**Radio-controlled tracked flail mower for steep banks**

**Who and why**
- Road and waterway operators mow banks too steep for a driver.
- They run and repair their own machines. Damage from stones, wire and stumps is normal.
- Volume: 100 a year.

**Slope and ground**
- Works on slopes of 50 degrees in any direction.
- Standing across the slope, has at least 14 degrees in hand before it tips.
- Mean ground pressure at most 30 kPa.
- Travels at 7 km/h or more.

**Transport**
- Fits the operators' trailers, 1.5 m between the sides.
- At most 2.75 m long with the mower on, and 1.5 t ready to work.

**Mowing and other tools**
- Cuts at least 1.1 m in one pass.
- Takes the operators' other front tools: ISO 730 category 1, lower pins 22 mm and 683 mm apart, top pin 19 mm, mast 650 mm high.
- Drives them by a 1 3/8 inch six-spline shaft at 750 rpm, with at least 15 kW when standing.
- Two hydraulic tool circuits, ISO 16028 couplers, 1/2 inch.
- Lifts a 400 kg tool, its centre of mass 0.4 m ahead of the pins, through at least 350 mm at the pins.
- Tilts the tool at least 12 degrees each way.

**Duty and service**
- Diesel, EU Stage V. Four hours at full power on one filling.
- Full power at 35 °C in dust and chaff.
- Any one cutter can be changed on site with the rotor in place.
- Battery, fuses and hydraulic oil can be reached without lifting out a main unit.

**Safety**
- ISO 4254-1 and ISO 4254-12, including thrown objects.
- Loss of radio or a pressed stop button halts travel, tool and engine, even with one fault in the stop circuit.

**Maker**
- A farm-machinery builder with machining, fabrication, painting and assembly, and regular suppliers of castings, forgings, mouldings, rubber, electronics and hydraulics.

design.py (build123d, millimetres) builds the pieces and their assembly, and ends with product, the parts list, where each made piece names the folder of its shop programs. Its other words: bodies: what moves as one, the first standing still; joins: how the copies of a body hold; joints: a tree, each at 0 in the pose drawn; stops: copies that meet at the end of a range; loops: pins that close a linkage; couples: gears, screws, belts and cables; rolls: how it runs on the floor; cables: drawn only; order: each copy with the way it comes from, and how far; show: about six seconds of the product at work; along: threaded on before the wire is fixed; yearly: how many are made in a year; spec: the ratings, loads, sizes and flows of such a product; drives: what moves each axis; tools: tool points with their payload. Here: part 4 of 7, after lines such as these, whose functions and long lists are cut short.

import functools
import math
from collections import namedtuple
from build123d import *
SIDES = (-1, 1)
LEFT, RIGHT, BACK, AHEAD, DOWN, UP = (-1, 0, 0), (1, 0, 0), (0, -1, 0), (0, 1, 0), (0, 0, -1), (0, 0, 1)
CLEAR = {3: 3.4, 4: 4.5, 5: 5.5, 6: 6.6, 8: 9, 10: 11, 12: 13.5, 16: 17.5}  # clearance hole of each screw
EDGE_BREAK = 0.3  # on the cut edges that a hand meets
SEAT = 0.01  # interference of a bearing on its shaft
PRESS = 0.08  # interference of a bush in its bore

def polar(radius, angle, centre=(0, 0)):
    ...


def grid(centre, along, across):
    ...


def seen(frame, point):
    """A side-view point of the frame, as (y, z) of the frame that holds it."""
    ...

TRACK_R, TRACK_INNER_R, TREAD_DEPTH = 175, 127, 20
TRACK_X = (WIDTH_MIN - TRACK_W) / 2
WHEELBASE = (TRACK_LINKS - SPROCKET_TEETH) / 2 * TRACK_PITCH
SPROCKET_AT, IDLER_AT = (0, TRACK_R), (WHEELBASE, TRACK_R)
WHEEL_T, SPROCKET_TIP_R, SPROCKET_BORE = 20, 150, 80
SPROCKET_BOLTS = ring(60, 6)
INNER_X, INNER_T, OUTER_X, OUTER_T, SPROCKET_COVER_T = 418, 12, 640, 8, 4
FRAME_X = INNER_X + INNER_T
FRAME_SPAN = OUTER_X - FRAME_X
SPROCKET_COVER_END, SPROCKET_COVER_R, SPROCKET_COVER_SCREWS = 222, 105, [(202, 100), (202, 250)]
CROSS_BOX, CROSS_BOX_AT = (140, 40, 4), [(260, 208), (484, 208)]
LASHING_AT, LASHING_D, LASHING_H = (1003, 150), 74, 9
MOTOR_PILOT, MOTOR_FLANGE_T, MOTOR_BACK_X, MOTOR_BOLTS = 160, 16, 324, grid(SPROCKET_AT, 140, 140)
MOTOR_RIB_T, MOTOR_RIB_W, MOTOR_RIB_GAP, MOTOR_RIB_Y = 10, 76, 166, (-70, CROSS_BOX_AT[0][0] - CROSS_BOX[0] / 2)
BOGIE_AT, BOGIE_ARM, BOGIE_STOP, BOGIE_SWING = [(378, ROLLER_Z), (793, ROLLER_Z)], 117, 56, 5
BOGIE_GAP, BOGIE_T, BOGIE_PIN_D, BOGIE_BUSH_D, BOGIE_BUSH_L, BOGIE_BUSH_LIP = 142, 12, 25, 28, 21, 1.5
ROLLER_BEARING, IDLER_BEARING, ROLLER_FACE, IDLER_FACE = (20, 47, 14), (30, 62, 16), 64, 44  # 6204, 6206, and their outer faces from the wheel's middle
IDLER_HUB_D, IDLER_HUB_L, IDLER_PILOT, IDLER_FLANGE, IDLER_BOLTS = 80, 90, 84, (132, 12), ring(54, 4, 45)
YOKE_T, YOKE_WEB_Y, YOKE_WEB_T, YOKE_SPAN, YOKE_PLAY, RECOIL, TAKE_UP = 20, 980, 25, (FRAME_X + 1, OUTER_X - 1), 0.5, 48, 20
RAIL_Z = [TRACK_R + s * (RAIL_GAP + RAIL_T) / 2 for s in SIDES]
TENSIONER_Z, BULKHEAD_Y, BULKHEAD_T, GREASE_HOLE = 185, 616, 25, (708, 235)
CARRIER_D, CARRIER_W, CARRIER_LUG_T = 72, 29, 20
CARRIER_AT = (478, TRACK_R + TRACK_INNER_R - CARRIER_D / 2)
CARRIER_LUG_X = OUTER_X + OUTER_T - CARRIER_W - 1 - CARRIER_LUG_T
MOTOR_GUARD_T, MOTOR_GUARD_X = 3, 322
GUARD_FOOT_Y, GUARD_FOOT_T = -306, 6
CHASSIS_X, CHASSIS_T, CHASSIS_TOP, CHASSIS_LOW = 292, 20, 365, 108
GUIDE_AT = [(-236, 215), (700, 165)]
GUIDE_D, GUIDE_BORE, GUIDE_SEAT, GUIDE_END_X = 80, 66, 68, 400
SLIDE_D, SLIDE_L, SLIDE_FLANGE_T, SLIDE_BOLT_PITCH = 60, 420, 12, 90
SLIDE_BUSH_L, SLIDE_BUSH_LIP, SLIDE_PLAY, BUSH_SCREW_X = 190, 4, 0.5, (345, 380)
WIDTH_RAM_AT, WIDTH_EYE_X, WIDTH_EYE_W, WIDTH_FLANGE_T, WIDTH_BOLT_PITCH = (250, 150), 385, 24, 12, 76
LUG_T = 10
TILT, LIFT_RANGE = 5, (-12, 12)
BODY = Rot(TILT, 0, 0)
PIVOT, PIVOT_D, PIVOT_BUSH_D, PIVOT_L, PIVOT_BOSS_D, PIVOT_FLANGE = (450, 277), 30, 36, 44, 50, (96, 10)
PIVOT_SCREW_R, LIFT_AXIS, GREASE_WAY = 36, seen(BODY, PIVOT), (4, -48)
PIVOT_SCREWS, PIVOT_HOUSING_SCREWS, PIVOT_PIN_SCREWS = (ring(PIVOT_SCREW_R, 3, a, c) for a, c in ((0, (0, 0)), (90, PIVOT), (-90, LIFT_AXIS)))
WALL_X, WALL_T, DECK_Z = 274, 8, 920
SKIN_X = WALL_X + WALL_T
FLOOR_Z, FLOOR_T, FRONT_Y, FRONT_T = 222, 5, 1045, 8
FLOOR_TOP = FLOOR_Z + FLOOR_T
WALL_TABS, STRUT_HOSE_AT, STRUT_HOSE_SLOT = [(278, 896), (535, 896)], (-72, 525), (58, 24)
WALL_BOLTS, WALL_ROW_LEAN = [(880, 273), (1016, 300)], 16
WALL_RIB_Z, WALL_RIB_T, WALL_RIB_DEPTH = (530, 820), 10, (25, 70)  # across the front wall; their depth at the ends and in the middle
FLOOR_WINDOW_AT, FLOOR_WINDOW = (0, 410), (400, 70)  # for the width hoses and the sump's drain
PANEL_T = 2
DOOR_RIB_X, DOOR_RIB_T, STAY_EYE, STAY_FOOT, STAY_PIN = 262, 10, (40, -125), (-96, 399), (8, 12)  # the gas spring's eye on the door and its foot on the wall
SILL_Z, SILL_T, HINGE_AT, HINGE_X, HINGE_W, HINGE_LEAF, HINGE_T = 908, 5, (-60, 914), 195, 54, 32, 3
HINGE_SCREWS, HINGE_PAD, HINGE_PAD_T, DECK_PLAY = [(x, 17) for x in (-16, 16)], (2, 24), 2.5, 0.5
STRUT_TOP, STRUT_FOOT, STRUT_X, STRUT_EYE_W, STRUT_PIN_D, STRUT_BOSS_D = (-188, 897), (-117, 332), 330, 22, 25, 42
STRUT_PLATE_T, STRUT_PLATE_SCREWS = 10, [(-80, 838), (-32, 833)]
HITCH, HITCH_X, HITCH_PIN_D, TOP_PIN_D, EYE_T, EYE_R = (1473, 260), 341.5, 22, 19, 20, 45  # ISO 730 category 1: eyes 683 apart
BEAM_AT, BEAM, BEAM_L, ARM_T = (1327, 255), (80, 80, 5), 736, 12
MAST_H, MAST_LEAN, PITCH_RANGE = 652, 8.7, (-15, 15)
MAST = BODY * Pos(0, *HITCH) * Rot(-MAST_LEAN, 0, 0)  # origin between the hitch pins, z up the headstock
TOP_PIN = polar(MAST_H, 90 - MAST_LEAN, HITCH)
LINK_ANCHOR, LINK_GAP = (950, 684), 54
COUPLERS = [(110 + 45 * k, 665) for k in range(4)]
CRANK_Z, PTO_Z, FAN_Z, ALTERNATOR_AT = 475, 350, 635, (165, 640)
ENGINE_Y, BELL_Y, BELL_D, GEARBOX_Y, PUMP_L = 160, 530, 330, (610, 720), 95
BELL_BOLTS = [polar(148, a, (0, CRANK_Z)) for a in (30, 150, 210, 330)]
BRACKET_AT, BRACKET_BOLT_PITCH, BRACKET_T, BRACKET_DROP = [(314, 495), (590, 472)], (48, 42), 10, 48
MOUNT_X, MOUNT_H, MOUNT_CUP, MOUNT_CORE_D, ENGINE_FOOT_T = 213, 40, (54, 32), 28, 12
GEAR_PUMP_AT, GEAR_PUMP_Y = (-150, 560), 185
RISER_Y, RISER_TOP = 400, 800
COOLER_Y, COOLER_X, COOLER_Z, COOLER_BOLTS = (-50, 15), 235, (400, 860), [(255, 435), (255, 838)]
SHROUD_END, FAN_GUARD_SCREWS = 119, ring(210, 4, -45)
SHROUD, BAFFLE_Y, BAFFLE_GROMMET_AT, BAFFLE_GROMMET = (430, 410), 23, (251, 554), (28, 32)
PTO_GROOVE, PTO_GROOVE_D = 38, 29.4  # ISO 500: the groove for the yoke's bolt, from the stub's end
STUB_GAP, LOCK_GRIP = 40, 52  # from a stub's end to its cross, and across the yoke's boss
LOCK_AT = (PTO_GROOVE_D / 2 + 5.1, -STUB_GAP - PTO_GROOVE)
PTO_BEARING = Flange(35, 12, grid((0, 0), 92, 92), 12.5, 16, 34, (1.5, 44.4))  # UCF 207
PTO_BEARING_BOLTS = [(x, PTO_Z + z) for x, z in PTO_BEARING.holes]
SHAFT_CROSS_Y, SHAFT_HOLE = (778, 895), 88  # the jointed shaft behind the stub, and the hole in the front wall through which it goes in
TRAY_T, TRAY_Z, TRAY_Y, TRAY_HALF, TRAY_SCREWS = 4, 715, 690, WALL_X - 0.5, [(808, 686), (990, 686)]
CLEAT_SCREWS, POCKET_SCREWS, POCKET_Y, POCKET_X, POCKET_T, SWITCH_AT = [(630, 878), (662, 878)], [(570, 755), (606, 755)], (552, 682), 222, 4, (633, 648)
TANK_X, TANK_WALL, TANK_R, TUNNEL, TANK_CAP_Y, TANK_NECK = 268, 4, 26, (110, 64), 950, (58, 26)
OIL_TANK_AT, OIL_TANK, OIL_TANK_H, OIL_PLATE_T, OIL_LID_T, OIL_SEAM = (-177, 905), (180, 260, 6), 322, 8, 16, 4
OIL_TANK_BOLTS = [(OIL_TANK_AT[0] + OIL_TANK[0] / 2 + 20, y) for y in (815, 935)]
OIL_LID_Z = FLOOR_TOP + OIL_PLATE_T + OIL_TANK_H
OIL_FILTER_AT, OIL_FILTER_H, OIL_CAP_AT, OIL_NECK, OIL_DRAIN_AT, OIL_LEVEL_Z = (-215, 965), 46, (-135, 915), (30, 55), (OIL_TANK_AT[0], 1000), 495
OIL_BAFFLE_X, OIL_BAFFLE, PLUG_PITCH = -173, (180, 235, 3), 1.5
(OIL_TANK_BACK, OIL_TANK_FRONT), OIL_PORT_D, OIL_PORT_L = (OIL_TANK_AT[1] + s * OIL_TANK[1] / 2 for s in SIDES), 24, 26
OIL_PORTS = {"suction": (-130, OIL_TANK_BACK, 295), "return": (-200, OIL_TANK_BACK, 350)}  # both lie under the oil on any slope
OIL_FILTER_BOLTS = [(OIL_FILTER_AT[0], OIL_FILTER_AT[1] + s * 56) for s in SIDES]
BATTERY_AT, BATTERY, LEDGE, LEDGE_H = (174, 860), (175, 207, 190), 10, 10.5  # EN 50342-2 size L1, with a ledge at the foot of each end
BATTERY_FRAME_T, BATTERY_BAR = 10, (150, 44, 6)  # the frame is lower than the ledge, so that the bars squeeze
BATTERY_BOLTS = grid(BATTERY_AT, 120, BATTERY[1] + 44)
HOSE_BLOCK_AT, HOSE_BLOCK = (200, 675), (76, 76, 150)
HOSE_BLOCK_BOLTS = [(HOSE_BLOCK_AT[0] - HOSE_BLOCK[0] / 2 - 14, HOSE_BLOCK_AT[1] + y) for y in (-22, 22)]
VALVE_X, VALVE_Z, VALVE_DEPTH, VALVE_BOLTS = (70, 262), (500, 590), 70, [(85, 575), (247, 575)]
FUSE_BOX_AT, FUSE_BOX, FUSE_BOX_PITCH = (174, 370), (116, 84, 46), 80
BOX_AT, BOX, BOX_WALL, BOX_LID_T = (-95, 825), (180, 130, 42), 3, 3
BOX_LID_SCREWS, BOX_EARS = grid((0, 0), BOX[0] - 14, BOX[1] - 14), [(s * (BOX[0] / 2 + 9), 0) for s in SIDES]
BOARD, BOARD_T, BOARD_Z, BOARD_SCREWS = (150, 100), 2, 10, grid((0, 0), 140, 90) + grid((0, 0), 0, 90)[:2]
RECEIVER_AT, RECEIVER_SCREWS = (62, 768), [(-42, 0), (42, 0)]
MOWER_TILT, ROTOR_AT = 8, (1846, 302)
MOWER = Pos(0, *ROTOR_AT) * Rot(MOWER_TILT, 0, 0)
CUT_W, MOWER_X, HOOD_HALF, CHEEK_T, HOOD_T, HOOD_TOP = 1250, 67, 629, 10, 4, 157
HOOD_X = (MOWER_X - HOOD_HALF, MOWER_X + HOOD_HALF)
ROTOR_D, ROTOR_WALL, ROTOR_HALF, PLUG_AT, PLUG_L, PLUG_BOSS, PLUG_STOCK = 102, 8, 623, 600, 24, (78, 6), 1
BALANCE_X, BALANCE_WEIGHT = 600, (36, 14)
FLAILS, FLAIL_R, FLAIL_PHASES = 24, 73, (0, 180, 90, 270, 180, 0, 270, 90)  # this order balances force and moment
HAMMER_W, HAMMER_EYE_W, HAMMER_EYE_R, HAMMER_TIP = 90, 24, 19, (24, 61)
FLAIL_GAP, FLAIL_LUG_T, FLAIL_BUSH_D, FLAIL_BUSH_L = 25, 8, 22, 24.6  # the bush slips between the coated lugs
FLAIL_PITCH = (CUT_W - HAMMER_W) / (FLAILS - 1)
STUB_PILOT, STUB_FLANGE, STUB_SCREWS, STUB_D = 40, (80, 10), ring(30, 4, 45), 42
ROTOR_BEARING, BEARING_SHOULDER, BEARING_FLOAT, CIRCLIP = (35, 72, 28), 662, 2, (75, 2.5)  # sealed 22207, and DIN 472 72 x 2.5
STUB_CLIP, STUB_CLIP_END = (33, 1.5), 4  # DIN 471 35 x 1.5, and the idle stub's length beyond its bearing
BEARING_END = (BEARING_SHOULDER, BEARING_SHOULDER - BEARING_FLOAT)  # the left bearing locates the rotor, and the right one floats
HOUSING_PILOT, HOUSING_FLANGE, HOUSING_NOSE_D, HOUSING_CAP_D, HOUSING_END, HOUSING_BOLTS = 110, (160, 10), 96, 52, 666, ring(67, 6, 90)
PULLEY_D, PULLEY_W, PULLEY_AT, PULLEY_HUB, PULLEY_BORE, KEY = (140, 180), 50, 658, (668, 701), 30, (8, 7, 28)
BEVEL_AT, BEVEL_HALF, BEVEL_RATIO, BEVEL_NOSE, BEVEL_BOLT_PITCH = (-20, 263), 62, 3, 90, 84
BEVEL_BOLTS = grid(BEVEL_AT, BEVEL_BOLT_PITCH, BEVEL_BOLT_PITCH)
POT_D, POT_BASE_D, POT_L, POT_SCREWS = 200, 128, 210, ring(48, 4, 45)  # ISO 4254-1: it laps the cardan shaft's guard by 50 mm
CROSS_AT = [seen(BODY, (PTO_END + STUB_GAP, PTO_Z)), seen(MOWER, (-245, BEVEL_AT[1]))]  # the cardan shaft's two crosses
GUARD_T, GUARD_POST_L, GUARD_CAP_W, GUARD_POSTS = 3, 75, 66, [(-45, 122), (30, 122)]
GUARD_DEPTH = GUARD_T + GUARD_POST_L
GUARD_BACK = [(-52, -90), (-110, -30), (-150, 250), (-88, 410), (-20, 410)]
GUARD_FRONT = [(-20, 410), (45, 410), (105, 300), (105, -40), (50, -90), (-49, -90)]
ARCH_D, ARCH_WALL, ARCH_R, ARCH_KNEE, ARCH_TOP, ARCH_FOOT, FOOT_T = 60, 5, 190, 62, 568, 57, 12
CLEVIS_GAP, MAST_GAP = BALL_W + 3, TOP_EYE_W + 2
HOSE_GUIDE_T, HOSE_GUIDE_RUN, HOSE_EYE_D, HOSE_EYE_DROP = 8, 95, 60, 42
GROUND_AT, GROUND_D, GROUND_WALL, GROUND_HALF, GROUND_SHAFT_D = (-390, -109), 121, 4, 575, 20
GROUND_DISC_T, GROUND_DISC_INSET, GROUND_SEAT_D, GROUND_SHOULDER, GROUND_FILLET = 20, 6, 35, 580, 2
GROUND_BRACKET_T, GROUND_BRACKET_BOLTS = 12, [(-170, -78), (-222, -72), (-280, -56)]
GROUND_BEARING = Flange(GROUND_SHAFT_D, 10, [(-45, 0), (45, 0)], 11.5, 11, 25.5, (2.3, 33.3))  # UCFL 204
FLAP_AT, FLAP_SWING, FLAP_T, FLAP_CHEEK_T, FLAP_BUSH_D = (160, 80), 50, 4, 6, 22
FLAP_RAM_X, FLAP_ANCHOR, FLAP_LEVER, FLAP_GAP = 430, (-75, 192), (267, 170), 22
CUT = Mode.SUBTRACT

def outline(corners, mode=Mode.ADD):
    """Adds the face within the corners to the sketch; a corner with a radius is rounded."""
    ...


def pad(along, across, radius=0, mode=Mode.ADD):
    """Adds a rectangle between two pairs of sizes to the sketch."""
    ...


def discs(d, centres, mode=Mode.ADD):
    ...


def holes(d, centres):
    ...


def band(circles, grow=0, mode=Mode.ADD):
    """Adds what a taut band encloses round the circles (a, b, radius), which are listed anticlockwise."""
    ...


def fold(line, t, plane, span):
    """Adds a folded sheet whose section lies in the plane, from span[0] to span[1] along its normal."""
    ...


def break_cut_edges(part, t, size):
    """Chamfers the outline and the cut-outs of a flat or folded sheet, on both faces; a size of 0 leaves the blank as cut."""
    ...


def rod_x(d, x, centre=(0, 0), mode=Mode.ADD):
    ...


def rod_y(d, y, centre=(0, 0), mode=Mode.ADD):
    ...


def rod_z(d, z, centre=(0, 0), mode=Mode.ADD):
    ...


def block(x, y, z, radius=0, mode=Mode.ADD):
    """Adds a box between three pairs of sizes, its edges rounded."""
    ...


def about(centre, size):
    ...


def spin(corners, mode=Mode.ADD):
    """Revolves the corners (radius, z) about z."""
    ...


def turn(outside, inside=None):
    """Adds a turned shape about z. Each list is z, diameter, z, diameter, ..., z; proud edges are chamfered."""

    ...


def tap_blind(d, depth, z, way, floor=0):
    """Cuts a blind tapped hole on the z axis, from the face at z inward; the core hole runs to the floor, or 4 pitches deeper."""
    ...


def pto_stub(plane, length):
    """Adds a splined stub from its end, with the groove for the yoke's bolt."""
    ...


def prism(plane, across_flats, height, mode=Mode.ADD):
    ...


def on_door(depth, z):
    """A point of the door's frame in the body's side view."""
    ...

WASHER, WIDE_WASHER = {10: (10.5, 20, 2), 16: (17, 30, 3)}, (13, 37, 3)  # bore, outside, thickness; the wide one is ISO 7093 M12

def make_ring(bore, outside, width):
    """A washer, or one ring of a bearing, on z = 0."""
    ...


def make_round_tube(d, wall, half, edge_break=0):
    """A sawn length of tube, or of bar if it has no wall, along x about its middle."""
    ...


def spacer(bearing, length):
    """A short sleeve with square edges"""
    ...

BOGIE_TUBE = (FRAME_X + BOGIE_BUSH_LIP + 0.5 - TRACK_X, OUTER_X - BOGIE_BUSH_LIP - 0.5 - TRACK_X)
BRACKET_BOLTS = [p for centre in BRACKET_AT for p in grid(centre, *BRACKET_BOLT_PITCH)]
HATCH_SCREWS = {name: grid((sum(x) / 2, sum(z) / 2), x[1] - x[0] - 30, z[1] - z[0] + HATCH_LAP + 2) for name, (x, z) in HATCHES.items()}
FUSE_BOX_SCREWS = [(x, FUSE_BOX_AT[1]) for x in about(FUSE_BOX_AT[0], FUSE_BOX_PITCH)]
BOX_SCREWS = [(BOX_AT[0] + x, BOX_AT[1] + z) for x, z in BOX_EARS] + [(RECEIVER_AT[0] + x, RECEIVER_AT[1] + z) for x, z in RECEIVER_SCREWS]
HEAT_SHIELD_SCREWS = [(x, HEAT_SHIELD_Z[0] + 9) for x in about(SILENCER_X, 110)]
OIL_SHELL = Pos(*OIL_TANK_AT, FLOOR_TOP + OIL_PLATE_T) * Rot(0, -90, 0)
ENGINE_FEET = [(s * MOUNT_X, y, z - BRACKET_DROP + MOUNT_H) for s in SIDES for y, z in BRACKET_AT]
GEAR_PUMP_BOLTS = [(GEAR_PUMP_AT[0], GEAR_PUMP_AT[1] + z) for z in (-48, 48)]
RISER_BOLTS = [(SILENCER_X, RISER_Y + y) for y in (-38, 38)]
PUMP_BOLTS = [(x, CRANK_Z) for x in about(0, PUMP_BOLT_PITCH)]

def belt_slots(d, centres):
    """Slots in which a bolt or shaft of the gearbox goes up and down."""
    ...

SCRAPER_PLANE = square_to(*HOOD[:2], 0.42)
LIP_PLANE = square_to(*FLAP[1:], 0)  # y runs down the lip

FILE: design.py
def make_flap_bush():
    """A bolt clamps it to the side plate, and the flap turns on it."""
    with BuildPart() as part:
        turn([0, FLAP_BUSH_D, FLAP_CHEEK_T + 2, 32, FLAP_CHEEK_T + 6], [0, 12.5, FLAP_CHEEK_T + 6])
    return part.part


def make_rotor_tube():
    """With its lugs and plugs welded on it is straightened, and its plugs are faced and bored in line. With its stubs it is then
    balanced in two planes to ISO 21940 G6.3, which is 0.02 mm at 2890 rpm; the hammers are matched to 3 g"""
    return make_round_tube(ROTOR_D, ROTOR_WALL, ROTOR_HALF)


def make_rotor_plug(rough=False):
    """Welded deep in the tube's end. Until then it is rough: its face and its bore have stock on them, and it has no holes"""
    with BuildPart() as part:
        turn([-PLUG_L, ROTOR_D - 2 * ROTOR_WALL - 0.2, -PLUG_BOSS[1], PLUG_BOSS[0], PLUG_STOCK], [-PLUG_L, STUB_PILOT - 2 * PLUG_STOCK, PLUG_STOCK])
        if not rough:
            rod_z(ROTOR_D, (0, PLUG_STOCK), mode=CUT)
            rod_z(STUB_PILOT + 0.03, (-PLUG_L, 0), mode=CUT)
            for centre in STUB_SCREWS:
                rod_z(10, (-PLUG_L, 0), centre, CUT)
    return part.part


def make_balance_weight():
    """Each is cut to the mass, and welded at the angle, that the balancing machine gives; they are drawn equal and opposed"""
    width, height = BALANCE_WEIGHT
    with BuildPart() as part:
        with BuildSketch(Plane.YZ):
            pad(about(0, width), (ROTOR_D / 2 - 10, ROTOR_D / 2 + height), 3)
            holes(ROTOR_D, [(0, 0)])
        extrude(amount=FLAIL_LUG_T)
    return part.part


def make_flail_lug():
    """Its origin lies on the rotor's axis"""
    with BuildPart() as part:
        with BuildSketch(Plane.YZ):
            outline([(-28, 36), (28, 36), (18, FLAIL_R + 20, 16), (-18, FLAIL_R + 20, 16)])
            holes(ROTOR_D, [(0, 0)])
            holes(16.3, [(0, FLAIL_R)])
        extrude(amount=FLAIL_LUG_T)
    return part.part


def make_hammer():
    """Swings about z, hangs toward +y and strikes toward +x, with a bevelled edge"""
    ahead, out = HAMMER_TIP
    with BuildPart() as part:
        with BuildSketch(Plane.XY.offset(-HAMMER_W / 2)) as side:
            outline([(-13, 0), (9, 0), (-1, 38, 12), (8, out - 9, 8), (ahead, out - 1.5), (ahead, out), (-14, out - 2, 18), (-15, 30, 40)])
            Circle(HAMMER_EYE_R)
            fillet(side.vertices().filter_by_position(Axis.Y, 1, HAMMER_EYE_R), 5)
            Circle(FLAIL_BUSH_D / 2 + 0.4, mode=CUT)
        extrude(amount=HAMMER_W)
        with BuildSketch(Plane.YZ):
            half = [(-HAMMER_EYE_R - 1, HAMMER_EYE_W / 2), (26, HAMMER_EYE_W / 2, 8), (48, HAMMER_W / 2, 4), (out + 1, HAMMER_W / 2)]
            outline(half + [(y, -z, *r) for y, z, *r in half[::-1]])
        extrude(amount=ahead + 1, both=True, mode=Mode.INTERSECT)
    return part.part


def make_flail_bush():
    with BuildPart() as part:
        turn([-FLAIL_BUSH_L / 2, FLAIL_BUSH_D, FLAIL_BUSH_L / 2], [-FLAIL_BUSH_L / 2, 16.25, FLAIL_BUSH_L / 2])
    return part.part


def stub(bearing_end, *beyond):
    """A rotor stub along z from the plug's face; beyond lists the steps outside the bearing."""
    seat = bearing_end - ROTOR_BEARING[2] - PLUG_AT
    turn([-10, STUB_PILOT, 0, *STUB_FLANGE, STUB_D, seat, ROTOR_BEARING[0] + SEAT, *beyond])
    for centre in STUB_SCREWS:
        rod_z(CLEAR[10], (0, STUB_FLANGE[1]), centre, CUT)


STUB_CLIP_GROOVE = [BEARING_END[1] - PLUG_AT + gap for gap in (0, STUB_CLIP[1] + 0.1)]


def make_idle_stub():
    with BuildPart() as part:
        stub(BEARING_END[1], STUB_CLIP_GROOVE[0] + STUB_CLIP_END)
        rod_z(STUB_D, STUB_CLIP_GROOVE, mode=CUT)
        rod_z(STUB_CLIP[0], STUB_CLIP_GROOVE)
    return part.part


def make_stub_circlip():
    """DIN 471, 35 x 1.5."""
    with BuildPart() as part:
        with BuildSketch():
            discs(STUB_CLIP[0] + 6.2, [(-0.8, 0)])
            discs(6, [polar(STUB_CLIP[0] / 2 + 2.8, s * 14) for s in SIDES])
            holes(STUB_CLIP[0], [(0, 0)])
            pad((0, STUB_CLIP[0]), about(0, 4), mode=CUT)
            holes(2.5, [polar(STUB_CLIP[0] / 2 + 3, s * 14) for s in SIDES])
        extrude(amount=STUB_CLIP[1])
    return part.part


KEY_AT, KEYWAY_DEPTH = sum(PULLEY_HUB) / 2, 4  # DIN 6885


def keyway(z, mode=CUT):
    with BuildSketch(Plane((PULLEY_BORE / 2 - KEYWAY_DEPTH, 0, z), x_dir=UP, z_dir=RIGHT)) as seat:
        SlotOverall(KEY[2], KEY[0])
    extrude(seat.sketch, amount=KEY[1], mode=mode)


def make_drive_stub():
    end = PULLEY_HUB[1] - 0.5 - PLUG_AT
    with BuildPart() as part:
        stub(BEARING_END[0], PULLEY_HUB[0] - 0.5 - PLUG_AT, PULLEY_BORE - 0.02, end)
        keyway(KEY_AT - PLUG_AT)
        tap_blind(12, 22, end, -1)
    return part.part


def make_key():
    with BuildPart() as part:
        keyway(0, Mode.ADD)
    return part.part


SIDE_FACE = HOOD_HALF + CHEEK_T
CIRCLIP_GROOVE = [BEARING_SHOULDER - ROTOR_BEARING[2] - SIDE_FACE - gap for gap in (CIRCLIP[1] + 0.15, 0)]


def make_bearing_sleeve():
    """Through it the pulley's bolt clamps the left bearing's inner ring"""
    with BuildPart() as part:
        spacer(ROTOR_BEARING, PULLEY_HUB[0] - BEARING_END[0])
    return part.part


def make_circlip():
    """DIN 472, 72 x 2.5."""
    with BuildPart() as part:
        with BuildSketch():
            Circle(CIRCLIP[0] / 2)
            holes(CIRCLIP[0] - 10.4, [(-1.2, 0)])
            pad((0, CIRCLIP[0]), about(0, 14), mode=CUT)
            holes(3, [polar(CIRCLIP[0] / 2 - 3.6, s * 18) for s in SIDES])
        extrude(amount=CIRCLIP[1])
    return part.part


def make_rotor_housing(drilled=True):
    """z points outward from its flange's face. The outer ring slides in its H7 seat; on the left a circlip holds it to the shoulder."""
    start, end = ROTOR_HALF + 3 - SIDE_FACE, HOUSING_END - SIDE_FACE
    with BuildPart() as part:
        turn([start, HOUSING_PILOT, 0, *HOUSING_FLANGE, HOUSING_NOSE_D, end], [start, ROTOR_BEARING[1] + 0.02, BEARING_SHOULDER - SIDE_FACE, HOUSING_CAP_D, end])
        rod_z(CIRCLIP[0], CIRCLIP_GROOVE, mode=CUT)
        for centre in HOUSING_BOLTS * drilled:
            rod_z(CLEAR[10], (0, HOUSING_FLANGE[1]), centre, CUT)
    return part.part


def make_housing_cap():
    """Closes the idle bearing; grease from its nipple keeps water off the bearing's seal."""
    with BuildPart() as part:
        rim = (HOUSING_CAP_D + PRESS) / 2
        spin([(0, 0), (rim - 1.2, 0), (rim - 1.2, -4), (rim, -4), (rim, 1.2, 1), (6, 1.2), (6, 4), (3, 6), (3, 12, 1), (0, 12)])
    return part.part


def make_pulley(d):
    """A dished three-groove pulley along z, from the mower's middle"""
    rim, grooves = (PULLEY_AT, PULLEY_AT + PULLEY_W), []
    for k in (-1, 0, 1):
        z = sum(rim) / 2 + 15 * k
        grooves += [(d / 2, z - 6), (d / 2 - 10, z - 3), (d / 2 - 10, z + 3), (d / 2, z + 6)]
    with BuildPart() as part:
        spin([(PULLEY_BORE / 2, PULLEY_HUB[0]), (d / 2 - 17, PULLEY_HUB[0]), (d / 2 - 17, rim[0]), (d / 2, rim[0]), *grooves, (d / 2, rim[1]), (d / 2 - 17, rim[1]),
              (d / 2 - 17, PULLEY_HUB[0] + 14), (28, PULLEY_HUB[0] + 14), (28, PULLEY_HUB[1]), (PULLEY_BORE / 2, PULLEY_HUB[1])])
        block((0, PULLEY_BORE / 2 + 3.3), about(0, KEY[0] + 0.04), PULLEY_HUB, mode=CUT)
    return part.part


def make_rotor_belt():
    """Three V-belts on one backing; the ribs in the grooves are left off"""
    pulleys = [(0, 0, PULLEY_D[0] / 2), (*BEVEL_AT, PULLEY_D[1] / 2)]
    with BuildPart() as part:
        with BuildSketch(Plane.YZ.offset(MOWER_X - PULLEY_AT - PULLEY_W + 2)):
            band(pulleys, 5)
            band(pulleys, mode=CUT)
        extrude(amount=PULLEY_W - 4)
    return part.part


JACK_X, JACK_Y, JACK_LUG, EXTENSION_FLANGE_T, MITRE_R = HOOD_X[0] + 50, 52, (-33, -15), 14, 45


def make_bevel_gearbox():
    """Its origin lies where its shafts cross; the extension runs to the left side plate"""
    bolts = grid((0, 0), BEVEL_BOLT_PITCH, BEVEL_BOLT_PITCH)
    with BuildPart() as part:
        block(*[(-BEVEL_HALF, BEVEL_HALF)] * 3, 6)
        rod_y(116, (-BEVEL_NOSE, 0))
        rod_x(66, (HOOD_X[0], 0))
        with BuildSketch(Plane.YZ.offset(HOOD_X[0])):
            RectangleRounded(BEVEL_BOLT_PITCH + 26, BEVEL_BOLT_PITCH + 26, 10)
            holes(10, bolts)
        extrude(amount=EXTENSION_FLANGE_T)
        block(about(JACK_X, 30), (0, 68), JACK_LUG)  # lug for the jack bolt
        rod_z(12, JACK_LUG, (JACK_X, JACK_Y), CUT)
        block((-50, 42), (-50, 50), (-50, 50), mode=CUT)
        rod_y(40.1, (-BEVEL_NOSE, 0), mode=CUT)
        rod_x(35.1, (HOOD_X[0], 0), mode=CUT)
        rod_x(45.2, (HOOD_X[0] + 19.9, HOOD_X[0] + 36.1), mode=CUT)
        rod_y(50.2, (-80.1, -65.9), mode=CUT)
        for centre in bolts:
            rod_x(10, (BEVEL_HALF - 18, BEVEL_HALF), centre, CUT)
        for centre in POT_SCREWS:
            rod_y(8, (-BEVEL_NOSE, 16 - BEVEL_NOSE), centre, CUT)
    return part.part


BEVEL_STUB = seen(MOWER.inverse(), CROSS_AT[1])[0] - BEVEL_AT[0] + STUB_GAP


def make_bevel_input():
    """The crown wheel on its splined stub, with the freewheel"""
    with BuildPart() as part:
        rod_y(40, (BEVEL_STUB + 57, -20))
        rod_y(50, (-80, -66))
        rod_y(2 * MITRE_R - 14, (-32, -MITRE_R / BEVEL_RATIO - 3))
        pto_stub(Plane((0, BEVEL_STUB, 0), x_dir=RIGHT, z_dir=AHEAD), 57)
    return part.part


def make_bevel_output():
    """The pinion shaft; z runs from the mower's middle to the left"""
    with BuildPart() as part:
        rod_z(35, (MOWER_X + 22, PULLEY_HUB[0]))
        rod_z(45, (HOOD_HALF - 36, HOOD_HALF - 20))
        rod_z(PULLEY_BORE - 0.02, (PULLEY_HUB[0], PULLEY_HUB[1] - 0.5))
        keyway(KEY_AT)
        rod_z(12, (PULLEY_HUB[1] - 24, PULLEY_HUB[1]), mode=CUT)
    return part.part


def make_guard_pot():
    """Shrouds the gearbox's stub; z points toward the carrier."""
    with BuildPart() as part:
        spin([(26, 0), (POT_BASE_D / 2, 0, 7), (POT_D / 2, POT_L), (POT_D / 2 - 3, POT_L), (POT_BASE_D / 2 - 2.6, 3, 4), (26, 3)])
        for centre in POT_SCREWS:
            rod_z(CLEAR[8], (0, 3), centre, CUT)
        rod_x(36, about(0, POT_D), (LOCK_AT[0], -BEVEL_STUB - PTO_GROOVE - BEVEL_NOSE), CUT)  # for the yoke's bolt
    return part.part


GUARD_X = (HOOD_X[0] - CHEEK_T - GUARD_DEPTH, HOOD_X[0] - CHEEK_T - 1)


def guard_strip(line):
    """One half of the belt guard's rim; above the hood it reaches inward over the ear."""
    fold(line, GUARD_T, Plane.YZ, (GUARD_X[0], GUARD_X[1] + GUARD_CAP_W))
    with BuildSketch(Plane.YZ.offset(GUARD_X[1])) as below:
        outline([(-210, HOOD_TOP + 26), (0, HOOD_TOP + 56), (210, HOOD_TOP + 56), (210, -120), (-210, -120)])
    extrude(below.sketch, amount=GUARD_CAP_W, mode=CUT)


def make_guard_back(edge_break=EDGE_BREAK):
    with BuildPart() as part:
        guard_strip(GUARD_BACK)
        break_cut_edges(part.part, GUARD_T, edge_break)
    return part.part


def make_guard_front(edge_break=EDGE_BREAK):
    with BuildPart() as part:
        guard_strip(GUARD_FRONT)
        break_cut_edges(part.part, GUARD_T, edge_break)
    return part.part


def make_guard_face(edge_break=EDGE_BREAK):
    with BuildPart() as part:
        with BuildSketch(Plane.YZ):
            outline([(*p, 8) for p in GUARD_BACK[:-1] + GUARD_FRONT[1:-1]])
            holes(CLEAR[10], GUARD_POSTS)
        extrude(amount=GUARD_T)
        break_cut_edges(part.part, GUARD_T, edge_break)
    return part.part


def make_guard_wall():
    """Closes the belt guard's inner side above the side plate, to within 1.5 mm of the rim"""
    with BuildPart() as part:
        with BuildSketch(Plane.YZ):
            outline([(*p, 10) for p in GUARD_BACK[:-1] + GUARD_FRONT[1:-1]])
            offset(amount=-GUARD_T - 1.5)
            pad((-200, 200), (GUARD_POSTS[0][1] - 20, 500), mode=Mode.INTERSECT)
            belt_slots(38, [BEVEL_AT])
            belt_slots(CLEAR[10], BEVEL_BOLTS)
            holes(CLEAR[10], GUARD_POSTS)
        extrude(amount=GUARD_T)
    return part.part


def make_guard_post():
    with BuildPart() as part:
        prism(Plane.XY, 17, GUARD_POST_L)
        rod_z(10, (-GUARD_T - CHEEK_T, 0))
        rod_z(10, (GUARD_POST_L - 20, GUARD_POST_L), mode=CUT)
    return part.part


def make_ground_tube():
    return make_round_tube(GROUND_D, GROUND_WALL, GROUND_HALF, EDGE_BREAK)


GROUND_DISC_AT = GROUND_HALF - GROUND_DISC_INSET - GROUND_DISC_T


def make_ground_shaft():
    """One at each end of the roller, along z from its disc's inner face. It is welded on both sides of the disc, clear of the journal's fillet"""
    shoulder, end = GROUND_SHOULDER - GROUND_DISC_AT, HOOD_HALF - GROUND_BRACKET_T - 2 - GROUND_DISC_AT
    with BuildPart() as part:
        turn([-10, GROUND_SEAT_D, shoulder, GROUND_SHAFT_D - 0.02, end])
        fillet(part.edges().filter_by(GeomType.CIRCLE).filter_by_position(Axis.Z, shoulder, shoulder).sort_by(SortBy.RADIUS)[0], GROUND_FILLET)
    return part.part


def make_ground_disc():
    return make_ring(GROUND_SEAT_D + 0.3, GROUND_D - 2 * GROUND_WALL - 0.4, GROUND_DISC_T)


GROUND_BEARING_BOLTS = [(GROUND_AT[0] + y, GROUND_AT[1]) for y, _ in GROUND_BEARING.holes]


def make_ground_bracket(edge_break=EDGE_BREAK):
    with BuildPart() as part:
        with BuildSketch(Plane.YZ):
            band([(*GROUND_AT, 58), (*GROUND_BRACKET_BOLTS[0], 24), (*GROUND_BRACKET_BOLTS[-1], 24)])
            holes(12, GROUND_BRACKET_BOLTS)
            holes(10, GROUND_BEARING_BOLTS)
        extrude(amount=GROUND_BRACKET_T)
        break_cut_edges(part.part, GROUND_BRACKET_T, edge_break)
    return part.part


# ---------------------------------------------------------------- where the copies stand
# Left comes before right. A round piece's +z points the way from which it is fitted.

WORLD = Pos(0, 0, 0)


def at(point, axis=UP, x=None):
    return Location(Plane(origin=point, z_dir=axis, x_dir=x))


def plates(x, t, centres=((0, 0),), frame=WORLD, middle=0):
    """A plate on each side, from x outward."""
    return [frame * Pos(middle + (x if s > 0 else -x - t), *c) for s in SIDES for c in centres]


def plate_pairs(middles, gap, t, frame):
    """Two plates about each middle, with the gap between them."""
    return [place for middle in middles for place in plates(gap / 2, t, frame=frame, middle=middle)]


def sideways(x, centres, way=1, frame=WORLD, middle=0, clock=AHEAD):
    """Round pieces on each side at x, fitted from outside (1) or inside (-1)."""
    return [frame * at((middle + s * x, *c), (s * way, 0, 0), clock) for s in SIDES for c in centres]


def turned_round(x, centres, frame=WORLD):
    """The right side's piece, and the same turned round for the left."""
    return [frame * Pos(s * x, *c) * Rot(0, 0, 90 - 90 * s) for s in SIDES for c in centres]


def turned_over(x, centres):
    """A level plate on the right side, and the same turned over for the left; each centre is (y, z)."""
    return [Pos(s * x, *c) * Rot(0, 90 - 90 * s, 0) for s in SIDES for c in centres]


def upright(z, centres, way=UP, frame=BODY):
    return [frame * at((*c, z), way, RIGHT) for c in centres]


def lengthwise(y, centres, way=AHEAD, frame=BODY):
    return [frame * at((c[0], y, c[1]), way, RIGHT) for c in centres]


def wheel_ends(centres, reach):
    """Both ends of each wheel of both tracks."""
    return [at((s * TRACK_X + e * reach, *c), (e, 0, 0), AHEAD) for s in SIDES for c in centres for e in SIDES]


def frame_faces(centres, off):
    """On the inner and the outer face of both track frames."""
    return [at((s * (x + e * off), *c), (s * e, 0, 0), AHEAD) for s in SIDES for c in centres for x, e in zip((INNER_X, OUTER_X + OUTER_T), SIDES)]


def ram_places(x, base, eye, frame=WORLD):
    """The places of a barrel and of its rod, ports upward."""
    way = Vector(0, *eye) - Vector(0, *base)
    return [frame * at((x, *p), way, LEFT) for p in (base, eye)]


ROLLER_AT = [(y + s * BOGIE_ARM, z) for y, z in BOGIE_AT for s in SIDES]
REAR_SLIDE_BOLTS, FRONT_SLIDE_BOLTS = (grid(c, SLIDE_BOLT_PITCH, SLIDE_BOLT_PITCH) for c in GUIDE_AT)
SLIDE_FLANGE_X, OUTER_FACE, CHASSIS_FACE = INNER_X - SLIDE_FLANGE_T, OUTER_X + OUTER_T, CHASSIS_X + CHASSIS_T
WIDTH_LUG_Z = (WIDTH_RAM_AT[1] - WIDTH_EYE_W / 2 - 1 - LUG_T, WIDTH_RAM_AT[1] + WIDTH_EYE_W / 2 + 1)
WIDTH_EYES = [(s * WIDTH_EYE_X, WIDTH_RAM_AT[0]) for s in SIDES]
TENSIONERS = lengthwise(BULKHEAD_Y + BULKHEAD_T, [(s * TRACK_X, TENSIONER_Z) for s in SIDES], frame=WORLD)
STRUT_END = STRUT_X + STRUT_EYE_W / 2 + 0.5
STRUTS = [ram_places(s * STRUT_X, seen(BODY, STRUT_TOP), STRUT_FOOT) for s in SIDES]
TOP_LINK = ram_places(0, LINK_ANCHOR, TOP_PIN, BODY)
FLAP_CYLINDER = ram_places(FLAP_RAM_X, FLAP_ANCHOR, FLAP_LEVER, MOWER)
STAY_PLACES = ram_places(STAY_PIN[1] / 2 - DOOR_RIB_X, STAY_FOOT, on_door(*STAY_EYE), BODY)
LINK_GRIP, MAST_GRIP, HITCH_GRIP = (gap + 2 * LUG_T for gap in (LINK_GAP, MAST_GAP, CLEVIS_GAP))
FLAP_GRIP, WIDTH_GRIP = FLAP_GAP + 2 * CHEEK_T, WIDTH_LUG_Z[1] + LUG_T - WIDTH_LUG_Z[0]
PINS = [(BODY * at((-LINK_GRIP / 2, *LINK_ANCHOR), LEFT, UP), LINK_GRIP), (MAST * at((MAST_GRIP / 2, 0, MAST_H), RIGHT, DOWN), MAST_GRIP),
        *((pin, HITCH_GRIP) for pin in sideways(HITCH_X + HITCH_GRIP / 2, [(0, 0)], frame=MAST, clock=UP))]
YOKES = [Pos(0, *cross) * Rot(tilt, 0, 0) * at((0, 0, 0), toward, RIGHT) for cross, tilt, toward in zip(CROSS_AT, (TILT, MOWER_TILT), (AHEAD, BACK))]
CARDAN_WAY = (Vector(0, *CROSS_AT[1]) - Vector(0, *CROSS_AT[0])).normalized()
CARDAN_PIN = Vector(RIGHT).cross(CARDAN_WAY)
CONTROL_BOX = BODY * at((BOX_AT[0], TRAY_Y - TRAY_T, BOX_AT[1]), BACK, RIGHT)
RECEIVER = BODY * at((RECEIVER_AT[0], TRAY_Y - TRAY_T, RECEIVER_AT[1]), BACK, RIGHT)
BEVEL = MOWER * Pos(0, *BEVEL_AT)
HOSE_GUIDE = MAST * Pos(0, 0, ARCH_TOP - ARCH_R) * Rot(0, 90 - ARCH_KNEE, 0) * Pos(HOSE_GUIDE_RUN, 0, ARCH_R - ARCH_D / 2)
LIP = MOWER * Location(LIP_PLANE)
SCRAPER_ON = MOWER * Location(SCRAPER_PLANE)
STATIONS = [MOWER * Pos(MOWER_X + (k - (FLAILS - 1) / 2) * FLAIL_PITCH, 0, 0) * Rot(FLAIL_PHASES[k % len(FLAIL_PHASES)] + 45, 0, 0) for k in range(FLAILS)]
# The bolts' heads face the nearer end, but the outer two at each end face inward, so that each can be drawn with the rotor in place.
FLAIL_HEADS = [(-1 if k < FLAILS / 2 else 1) * (1 if 2 <= k < FLAILS - 2 else -1) for k in range(FLAILS)]
FLAIL_FACE = FLAIL_GAP / 2 + FLAIL_LUG_T
PULLEY_AXES = [MOWER * at((MOWER_X, *c), LEFT, UP) for c in ((0, 0), BEVEL_AT)]
ROTOR_RINGS = [MOWER * at((MOWER_X + s * end, 0, 0), (-s, 0, 0), AHEAD) for s, end in zip(SIDES, BEARING_END)]


def on_mower(x, centres, way=1):
    return sideways(x, centres, way, MOWER, MOWER_X)


INSERTS = lengthwise(FRONT_Y + FRONT_T, [(0, PTO_Z)]) + lengthwise(FRONT_Y, [(0, PTO_Z)], BACK) + on_mower(HOOD_HALF - GROUND_BRACKET_T, [GROUND_AT], -1)
SHAFT_YOKE = BODY * at((0, SHAFT_CROSS_Y[1], PTO_Z), BACK, RIGHT)

AT = {
    # chassis
    "Chassis plate": plates(CHASSIS_X, CHASSIS_T),
    "Guide tube": [at((0, *c), RIGHT, AHEAD) for c in GUIDE_AT],
    "Step": [WORLD],
    "Slide bush": sideways(GUIDE_END_X, GUIDE_AT),
    "Bush screw": [at((s * x, y + GUIDE_D / 2, z), AHEAD) for s in SIDES for y, z in GUIDE_AT for x in BUSH_SCREW_X],
    "Width barrel": sideways(0, [WIDTH_RAM_AT]),
    "Width barrel bolt": sideways(CHASSIS_FACE, [(y, WIDTH_RAM_AT[1]) for y in about(WIDTH_RAM_AT[0], WIDTH_BOLT_PITCH)]),
    "Pivot pin": sideways(CHASSIS_FACE, [LIFT_AXIS], clock=DOWN),
    "Pivot pin bolt": sideways(CHASSIS_FACE + PIVOT_FLANGE[1], PIVOT_PIN_SCREWS),
    "Grease nipple": sideways(CHASSIS_FACE + PIVOT_FLANGE[1], [LIFT_AXIS]),
    "Lower strut boss": sideways(CHASSIS_FACE, [STRUT_FOOT]),
    "Lower strut washer": sideways(STRUT_END, [STRUT_FOOT]),
    "Lower strut bolt": sideways(STRUT_END + WASHER[16][2], [STRUT_FOOT]),
    # track units
    "Inner plate": plates(INNER_X, INNER_T),
    "Outer plate": plates(OUTER_X, OUTER_T),
    "Cross box": plates(FRAME_X, FRAME_SPAN, CROSS_BOX_AT),
    "Bulkhead": turned_round(TRACK_X, [(BULKHEAD_Y + BULKHEAD_T / 2, TENSIONER_Z)]),
    "Frame tie": turned_over(TRACK_X, [(0, RAIL_Z[1])]),
    "Yoke rail": [Pos(s * x, 0, RAIL_Z[0]) * Rot(0, 90 + 90 * s * e, 0) for s in SIDES for x, e in zip((FRAME_X, OUTER_X), SIDES)],
    "Motor rib": turned_over(FRAME_X, [(0, z) for z in about(TRACK_R, MOTOR_RIB_GAP + MOTOR_RIB_T)]),
    "Motor web": [Pos(s * (FRAME_X + MOTOR_RIB_W / 2), MOTOR_RIB_Y[1], TRACK_R) for s in SIDES],
    "Carrier lug": plates(CARRIER_LUG_X, CARRIER_LUG_T, [CARRIER_AT]),
    "Width lug": [Pos(x, y, z) * Rot(0, 0, 180 * (x < 0)) for x, y in WIDTH_EYES for z in WIDTH_LUG_Z],
    "Width rod": sideways(0, [WIDTH_RAM_AT]),
    "Width pin": upright(WIDTH_LUG_Z[1] + LUG_T, WIDTH_EYES, frame=WORLD),
    "Slide bar": [Pos(s * (FRAME_X - SLIDE_L / 2), *c) for s in SIDES for c in GUIDE_AT],
    "Rear flange": plates(SLIDE_FLANGE_X, SLIDE_FLANGE_T),
    "Front flange": plates(SLIDE_FLANGE_X, SLIDE_FLANGE_T, GUIDE_AT[1:]),
    "Motor guard left": [WORLD],
    "Motor guard right": [WORLD],
    "Guard foot": turned_round(MOTOR_GUARD_X, [(GUARD_FOOT_Y + GUARD_FOOT_T - 2, 0)]),
    "Rear slide bolt": sideways(FRAME_X, REAR_SLIDE_BOLTS),
    "Rear slide nut": sideways(SLIDE_FLANGE_X, REAR_SLIDE_BOLTS, -1),
    "Front slide bolt": sideways(SLIDE_FLANGE_X, FRONT_SLIDE_BOLTS, -1),
    "Lashing ring": sideways(OUTER_FACE, [LASHING_AT]),
    "Lashing bolt": sideways(OUTER_FACE + LASHING_H, [LASHING_AT]),
    "Wheel motor": sideways(INNER_X, [SPROCKET_AT]),
    "Wheel hub": sideways(INNER_X, [SPROCKET_AT]),
    "Motor bolt": sideways(INNER_X - MOTOR_FLANGE_T, MOTOR_BOLTS, -1),
    "Sprocket": sideways(TRACK_X, [SPROCKET_AT]),
    "Sprocket bolt": sideways(TRACK_X + WHEEL_T / 2, [(y, TRACK_R + z) for y, z in SPROCKET_BOLTS]),
    "Sprocket cover": plates(OUTER_FACE, SPROCKET_COVER_T),
    "Sprocket cover screw": sideways(OUTER_FACE + SPROCKET_COVER_T, SPROCKET_COVER_SCREWS),
    "Roller": sideways(TRACK_X, ROLLER_AT),
    "Roller axle": sideways(TRACK_X, ROLLER_AT),
    "Roller inner ring": wheel_ends(ROLLER_AT, ROLLER_FACE - ROLLER_BEARING[2]),
    "Roller outer ring": wheel_ends(ROLLER_AT, ROLLER_FACE - ROLLER_BEARING[2]),
    "Roller sleeve": wheel_ends(ROLLER_AT, ROLLER_FACE),
    "Roller bolt": wheel_ends(ROLLER_AT, BOGIE_GAP / 2 + BOGIE_T),
    "Bogie plate": [p for s in SIDES for c in BOGIE_AT for p in plates(BOGIE_GAP / 2, BOGIE_T, [c], middle=s * TRACK_X)],
    "Bogie tube": sideways(TRACK_X, BOGIE_AT),
    "Bogie bush": [at((s * (TRACK_X + x), *c), (s * e, 0, 0)) for s in SIDES for c in BOGIE_AT for x, e in zip(BOGIE_TUBE, SIDES)],
    "Bogie stop": sideways(TRACK_X + BOGIE_GAP / 2 + BOGIE_T, [(y, z + BOGIE_STOP) for y, z in BOGIE_AT]),
    "Bogie pin": sideways(INNER_X, BOGIE_AT),
    "Bogie washer": frame_faces(BOGIE_AT, 0),
    "Bogie bolt": frame_faces(BOGIE_AT, WIDE_WASHER[2]),
    "Idler hub": sideways(TRACK_X, [IDLER_AT]),
    "Idler disc": sideways(TRACK_X, [IDLER_AT]),

    "Idler disc bolt": sideways(TRACK_X + WHEEL_T / 2, [(WHEELBASE + y, TRACK_R + z) for y, z in IDLER_BOLTS]),
    "Idler axle": sideways(TRACK_X, [IDLER_AT]),
    "Idler inner ring": wheel_ends([IDLER_AT], IDLER_FACE - IDLER_BEARING[2]),
    "Idler outer ring": wheel_ends([IDLER_AT], IDLER_FACE - IDLER_BEARING[2]),
    "Inner idler sleeve": sideways(TRACK_X - IDLER_FACE, [IDLER_AT], -1),
    "Outer idler sleeve": sideways(TRACK_X + IDLER_FACE, [IDLER_AT]),
    "Idler screw": [at((s * x, *IDLER_AT), (s * e, 0, 0)) for s in SIDES for x, e in zip(YOKE_SPAN, SIDES)],
    "Yoke cheek": [Pos(x if s > 0 else -x - YOKE_T, *IDLER_AT) for s in SIDES for x in (YOKE_SPAN[0], YOKE_SPAN[1] - YOKE_T)],
    "Yoke web": turned_round(TRACK_X, [(YOKE_WEB_Y + YOKE_WEB_T / 2, TENSIONER_Z)]),
    "Tensioner": TENSIONERS,
    "Tensioner rod": TENSIONERS,
    "Tensioner bolt": lengthwise(BULKHEAD_Y, [(s * TRACK_X, TENSIONER_Z) for s in SIDES], BACK, WORLD),
    "Yoke bolt": lengthwise(YOKE_WEB_Y + YOKE_WEB_T, [(s * TRACK_X, TENSIONER_Z) for s in SIDES], frame=WORLD),
    "Carrier stud": sideways(CARRIER_LUG_X + CARRIER_LUG_T, [CARRIER_AT]),
    "Carrier roller": sideways(CARRIER_LUG_X + CARRIER_LUG_T, [CARRIER_AT]),
    "Track": [Pos(s * TRACK_X, *SPROCKET_AT) for s in SIDES],
    # body
    "Side wall": plates(WALL_X, WALL_T, frame=BODY),
    "Floor": [BODY],
    "Front wall": [BODY * Pos(0, FRONT_Y, 0)],
    "PTO shield": [BODY],
    "Wall rib": [BODY * Pos(0, FRONT_Y + FRONT_T, z) for z in WALL_RIB_Z],
    "Wall web": plates(LINK_GAP / 2, LUG_T, [(FRONT_Y + FRONT_T, 0)], BODY),
    "Wall washer": sideways(SKIN_X, WALL_BOLTS, frame=BODY),
    "Wall bolt": sideways(SKIN_X + WASHER[10][2], WALL_BOLTS, frame=BODY),
    "Sill": [BODY],
    "Hinge pad": upright(SILL_Z - HINGE_PAD_T, [(s * HINGE_X, HINGE_AT[0]) for s in SIDES]),
    "Cooler baffle": [BODY],
    "Baffle grommet": lengthwise(BAFFLE_Y, [BAFFLE_GROMMET_AT]),
    "Stay boss": sideways(WALL_X, [STAY_FOOT], -1, BODY)[:1],
    "Floor grommet": upright(FLOOR_Z, [FLOOR_WINDOW_AT]),
    "Wall grommet": sideways(WALL_X, [STRUT_HOSE_AT], frame=BODY, clock=(0, 1, 1)),
    "Link lug": plate_pairs([0], LINK_GAP, LUG_T, BODY),
    "Cooler lug": turned_round(COOLER_BOLTS[0][0], [(COOLER_Y[1] + 4, z) for _, z in COOLER_BOLTS], BODY),
    "Hitch arm": plates(SKIN_X, ARM_T, frame=BODY),
    "Hitch beam": [BODY * Pos(-BEAM_L / 2, *BEAM_AT)],
    "Hitch eye": plates(HITCH_X - EYE_T / 2, EYE_T, frame=BODY),
    "Hitch ball": sideways(HITCH_X, [HITCH], frame=BODY),
    "Chain post": [BODY],
    "Pivot housing": sideways(WALL_X, [PIVOT], -1, BODY, clock=UP),
    "Pivot housing bolt": sideways(WALL_X - PIVOT_FLANGE[1], PIVOT_HOUSING_SCREWS, -1, BODY),
    "Pivot bush": sideways(SKIN_X, [PIVOT], frame=BODY),
    "Strut plate": plates(SKIN_X, STRUT_PLATE_T, frame=BODY),
    "Strut plate bolt": sideways(SKIN_X + STRUT_PLATE_T, STRUT_PLATE_SCREWS, frame=BODY),
    "Upper strut boss": sideways(SKIN_X + STRUT_PLATE_T, [STRUT_TOP], frame=BODY),
    "Upper strut bolt": sideways(WALL_X, [STRUT_TOP], -1, BODY),
    "Upper strut washer": sideways(STRUT_END, [STRUT_TOP], frame=BODY),
    "Upper strut nut": sideways(STRUT_END + WASHER[16][2], [STRUT_TOP], frame=BODY),
    "Strut barrel": [barrel for barrel, _ in STRUTS],
    "Strut rod": [rod for _, rod in STRUTS],
    "Engine bracket": turned_round(WALL_X, BRACKET_AT, BODY),
    "Engine bracket bolt": sideways(SKIN_X, BRACKET_BOLTS, frame=BODY),
    "Engine mount": [BODY * Pos(x, y, z - MOUNT_H) for x, y, z in ENGINE_FEET],
    "Engine bolt": [BODY * Pos(x, y, z + ENGINE_FOOT_T) for x, y, z in ENGINE_FEET],
    "Engine": [BODY],
    "Crankshaft": [BODY],
    "Fan": [BODY * Pos(0, 0, FAN_Z)],
    "Fan belt": [BODY],
    "PTO gearbox": [BODY],
    "PTO pinion": [BODY],
    "PTO wheel": [BODY],
    "Bell bolt": lengthwise(GEARBOX_Y[0] + 12, BELL_BOLTS),
    "Drive pump": [BODY * Pos(0, GEARBOX_Y[1] + k * PUMP_L, CRANK_Z) for k in (0, 1)],
    "Pump shaft": [BODY],
    "Pump cover": [BODY * Pos(0, GEARBOX_Y[1] + 2 * PUMP_L, CRANK_Z)],
    "Pump bolt": [p for k in range(3) for p in lengthwise(GEARBOX_Y[1] + k * PUMP_L + 12, PUMP_BOLTS)],
    "Gear pump": [BODY * Pos(GEAR_PUMP_AT[0], GEAR_PUMP_Y, GEAR_PUMP_AT[1])],
    "Gear pump bolt": lengthwise(GEAR_PUMP_Y + 12, GEAR_PUMP_BOLTS),
    "Silencer": [BODY],
    "Silencer bolt": upright(RISER_TOP + 8, RISER_BOLTS),
    "Cooler": [BODY],
    "Cooler bolt": lengthwise(COOLER_Y[1] - 6, [(s * x, z) for s in SIDES for x, z in COOLER_BOLTS], BACK),
    "Fan guard": [BODY * at((0, SHROUD_END, FAN_Z), AHEAD, (s, 0, 0)) for s in SIDES],
    "Fan guard screw": lengthwise(SHROUD_END + PANEL_T, [(x, FAN_Z + z) for x, z in FAN_GUARD_SCREWS]),
    "PTO shaft": [BODY],
    "Shaft spigot": lengthwise(SHAFT_CROSS_Y[0], [(0, PTO_Z)]),
    "Shaft cross": [place for y in SHAFT_CROSS_Y for place in lengthwise(y, [(0, PTO_Z)])],
    "Shaft link": [BODY * at((0, SHAFT_CROSS_Y[1], PTO_Z), AHEAD, UP)],
    "Shaft yoke": [SHAFT_YOKE],
    "Shaft bolt": [SHAFT_YOKE * at((LOCK_GRIP / 2, *LOCK_AT), RIGHT)],
    "PTO bearing housing": INSERTS[:2],
    "PTO bearing insert": INSERTS[:2],
    "PTO bearing bolt": lengthwise(FRONT_Y + FRONT_T + PTO_BEARING.plate, PTO_BEARING_BOLTS),
    "Oil tank foot": [BODY * Pos(0, 0, FLOOR_TOP)],
    "Oil tank shell": [BODY * OIL_SHELL],
    "Oil baffle": [BODY * Pos(OIL_BAFFLE_X, OIL_TANK_BACK + OIL_TANK[2], FLOOR_TOP + OIL_PLATE_T)],
    "Oil port": [BODY * at(port, BACK) for port in OIL_PORTS.values()],
    "Level glass": lengthwise(OIL_TANK_FRONT, [(OIL_TANK_AT[0], OIL_LEVEL_Z)]),
    "Drain plug": upright(FLOOR_TOP, [OIL_DRAIN_AT], DOWN),
    "Oil tank lid": [BODY * Pos(0, 0, OIL_LID_Z)],
    "Oil tank bolt": upright(FLOOR_TOP + OIL_PLATE_T, OIL_TANK_BOLTS),
    "Oil filter": upright(OIL_LID_Z + OIL_LID_T, [OIL_FILTER_AT]),
    "Oil filter bolt": upright(OIL_LID_Z + OIL_LID_T + 10, OIL_FILTER_BOLTS),
    "Oil neck": upright(OIL_LID_Z + OIL_LID_T, [OIL_CAP_AT]),
    "Oil cap": upright(OIL_LID_Z + OIL_LID_T + OIL_NECK[1], [OIL_CAP_AT]),
    "Hose block": turned_round(HOSE_BLOCK_AT[0], [(HOSE_BLOCK_AT[1], FLOOR_TOP)], BODY),
    "Hose block bolt": upright(FLOOR_TOP + 10, [(s * x, y) for s in SIDES for x, y in HOSE_BLOCK_BOLTS]),
    "Valve block": [BODY],
    "Valve block bolt": lengthwise(FRONT_Y + FRONT_T, VALVE_BOLTS),
    "Coupler": lengthwise(FRONT_Y + FRONT_T, COUPLERS),
    "Battery frame": upright(FLOOR_TOP, [BATTERY_AT]),
    "Battery": upright(FLOOR_TOP, [BATTERY_AT]),
    "Battery bar": [BODY * Pos(*BATTERY_AT, FLOOR_TOP + LEDGE_H) * Rot(0, 0, a) for a in (180, 0)],
    "Battery bolt": upright(FLOOR_TOP + LEDGE_H + BATTERY_BAR[2], sorted(BATTERY_BOLTS, key=lambda c: c[1])),
    "Battery hatch": [BODY * Pos(0, FRONT_Y + FRONT_T, 0)],
    "Oil hatch": [BODY * Pos(0, FRONT_Y + FRONT_T, 0)],
    "Service screw": lengthwise(FRONT_Y + FRONT_T + PANEL_T, HATCH_SCREWS["battery"] + HATCH_SCREWS["oil"]),
    "Fuse box": lengthwise(FRONT_Y + FRONT_T, [FUSE_BOX_AT], BACK),
    "Fuse box screw": lengthwise(FRONT_Y + FRONT_T + PANEL_T, FUSE_BOX_SCREWS),
    "Switch pocket left": [BODY],
    "Switch pocket right": [BODY],
    "Pocket bolt": sideways(SKIN_X, POCKET_SCREWS, frame=BODY),
    "Stop button": sideways(POCKET_X, [SWITCH_AT], frame=BODY)[:1],
    "Isolator": sideways(POCKET_X, [SWITCH_AT], frame=BODY)[1:],
    "Tank tray": [BODY],
    "Tray screw": sideways(SKIN_X, TRAY_SCREWS, frame=BODY),
    "Deck cleat": turned_round(WALL_X, [((CLEAT_SCREWS[0][0] + CLEAT_SCREWS[1][0]) / 2, CLEAT_SCREWS[0][1])], BODY),
    "Cleat bolt": sideways(SKIN_X, CLEAT_SCREWS, frame=BODY),
    "Control box": [CONTROL_BOX],
    "Controller board": [CONTROL_BOX * Pos(0, 0, BOARD_Z)],
    "Board screw": upright(BOARD_Z + BOARD_T, BOARD_SCREWS, frame=CONTROL_BOX),
    "Control box lid": [CONTROL_BOX * Pos(0, 0, BOX[2])],
    "Lid screw": upright(BOX[2] + BOX_LID_T, BOX_LID_SCREWS, frame=CONTROL_BOX),
    "Receiver": [RECEIVER],
    "Box screw": lengthwise(TRAY_Y - TRAY_T - BOX_WALL, BOX_SCREWS, BACK),
    "Heat shield": [BODY],
    "Shield screw": lengthwise(TRAY_Y - TRAY_T - PANEL_T, HEAT_SHIELD_SCREWS, BACK),
    "Fuel tank": [BODY],
    "Filler neck": upright(DECK_Z, [(0, TANK_CAP_Y)]),
    "Fuel cap": upright(DECK_Z, [(0, TANK_CAP_Y)]),
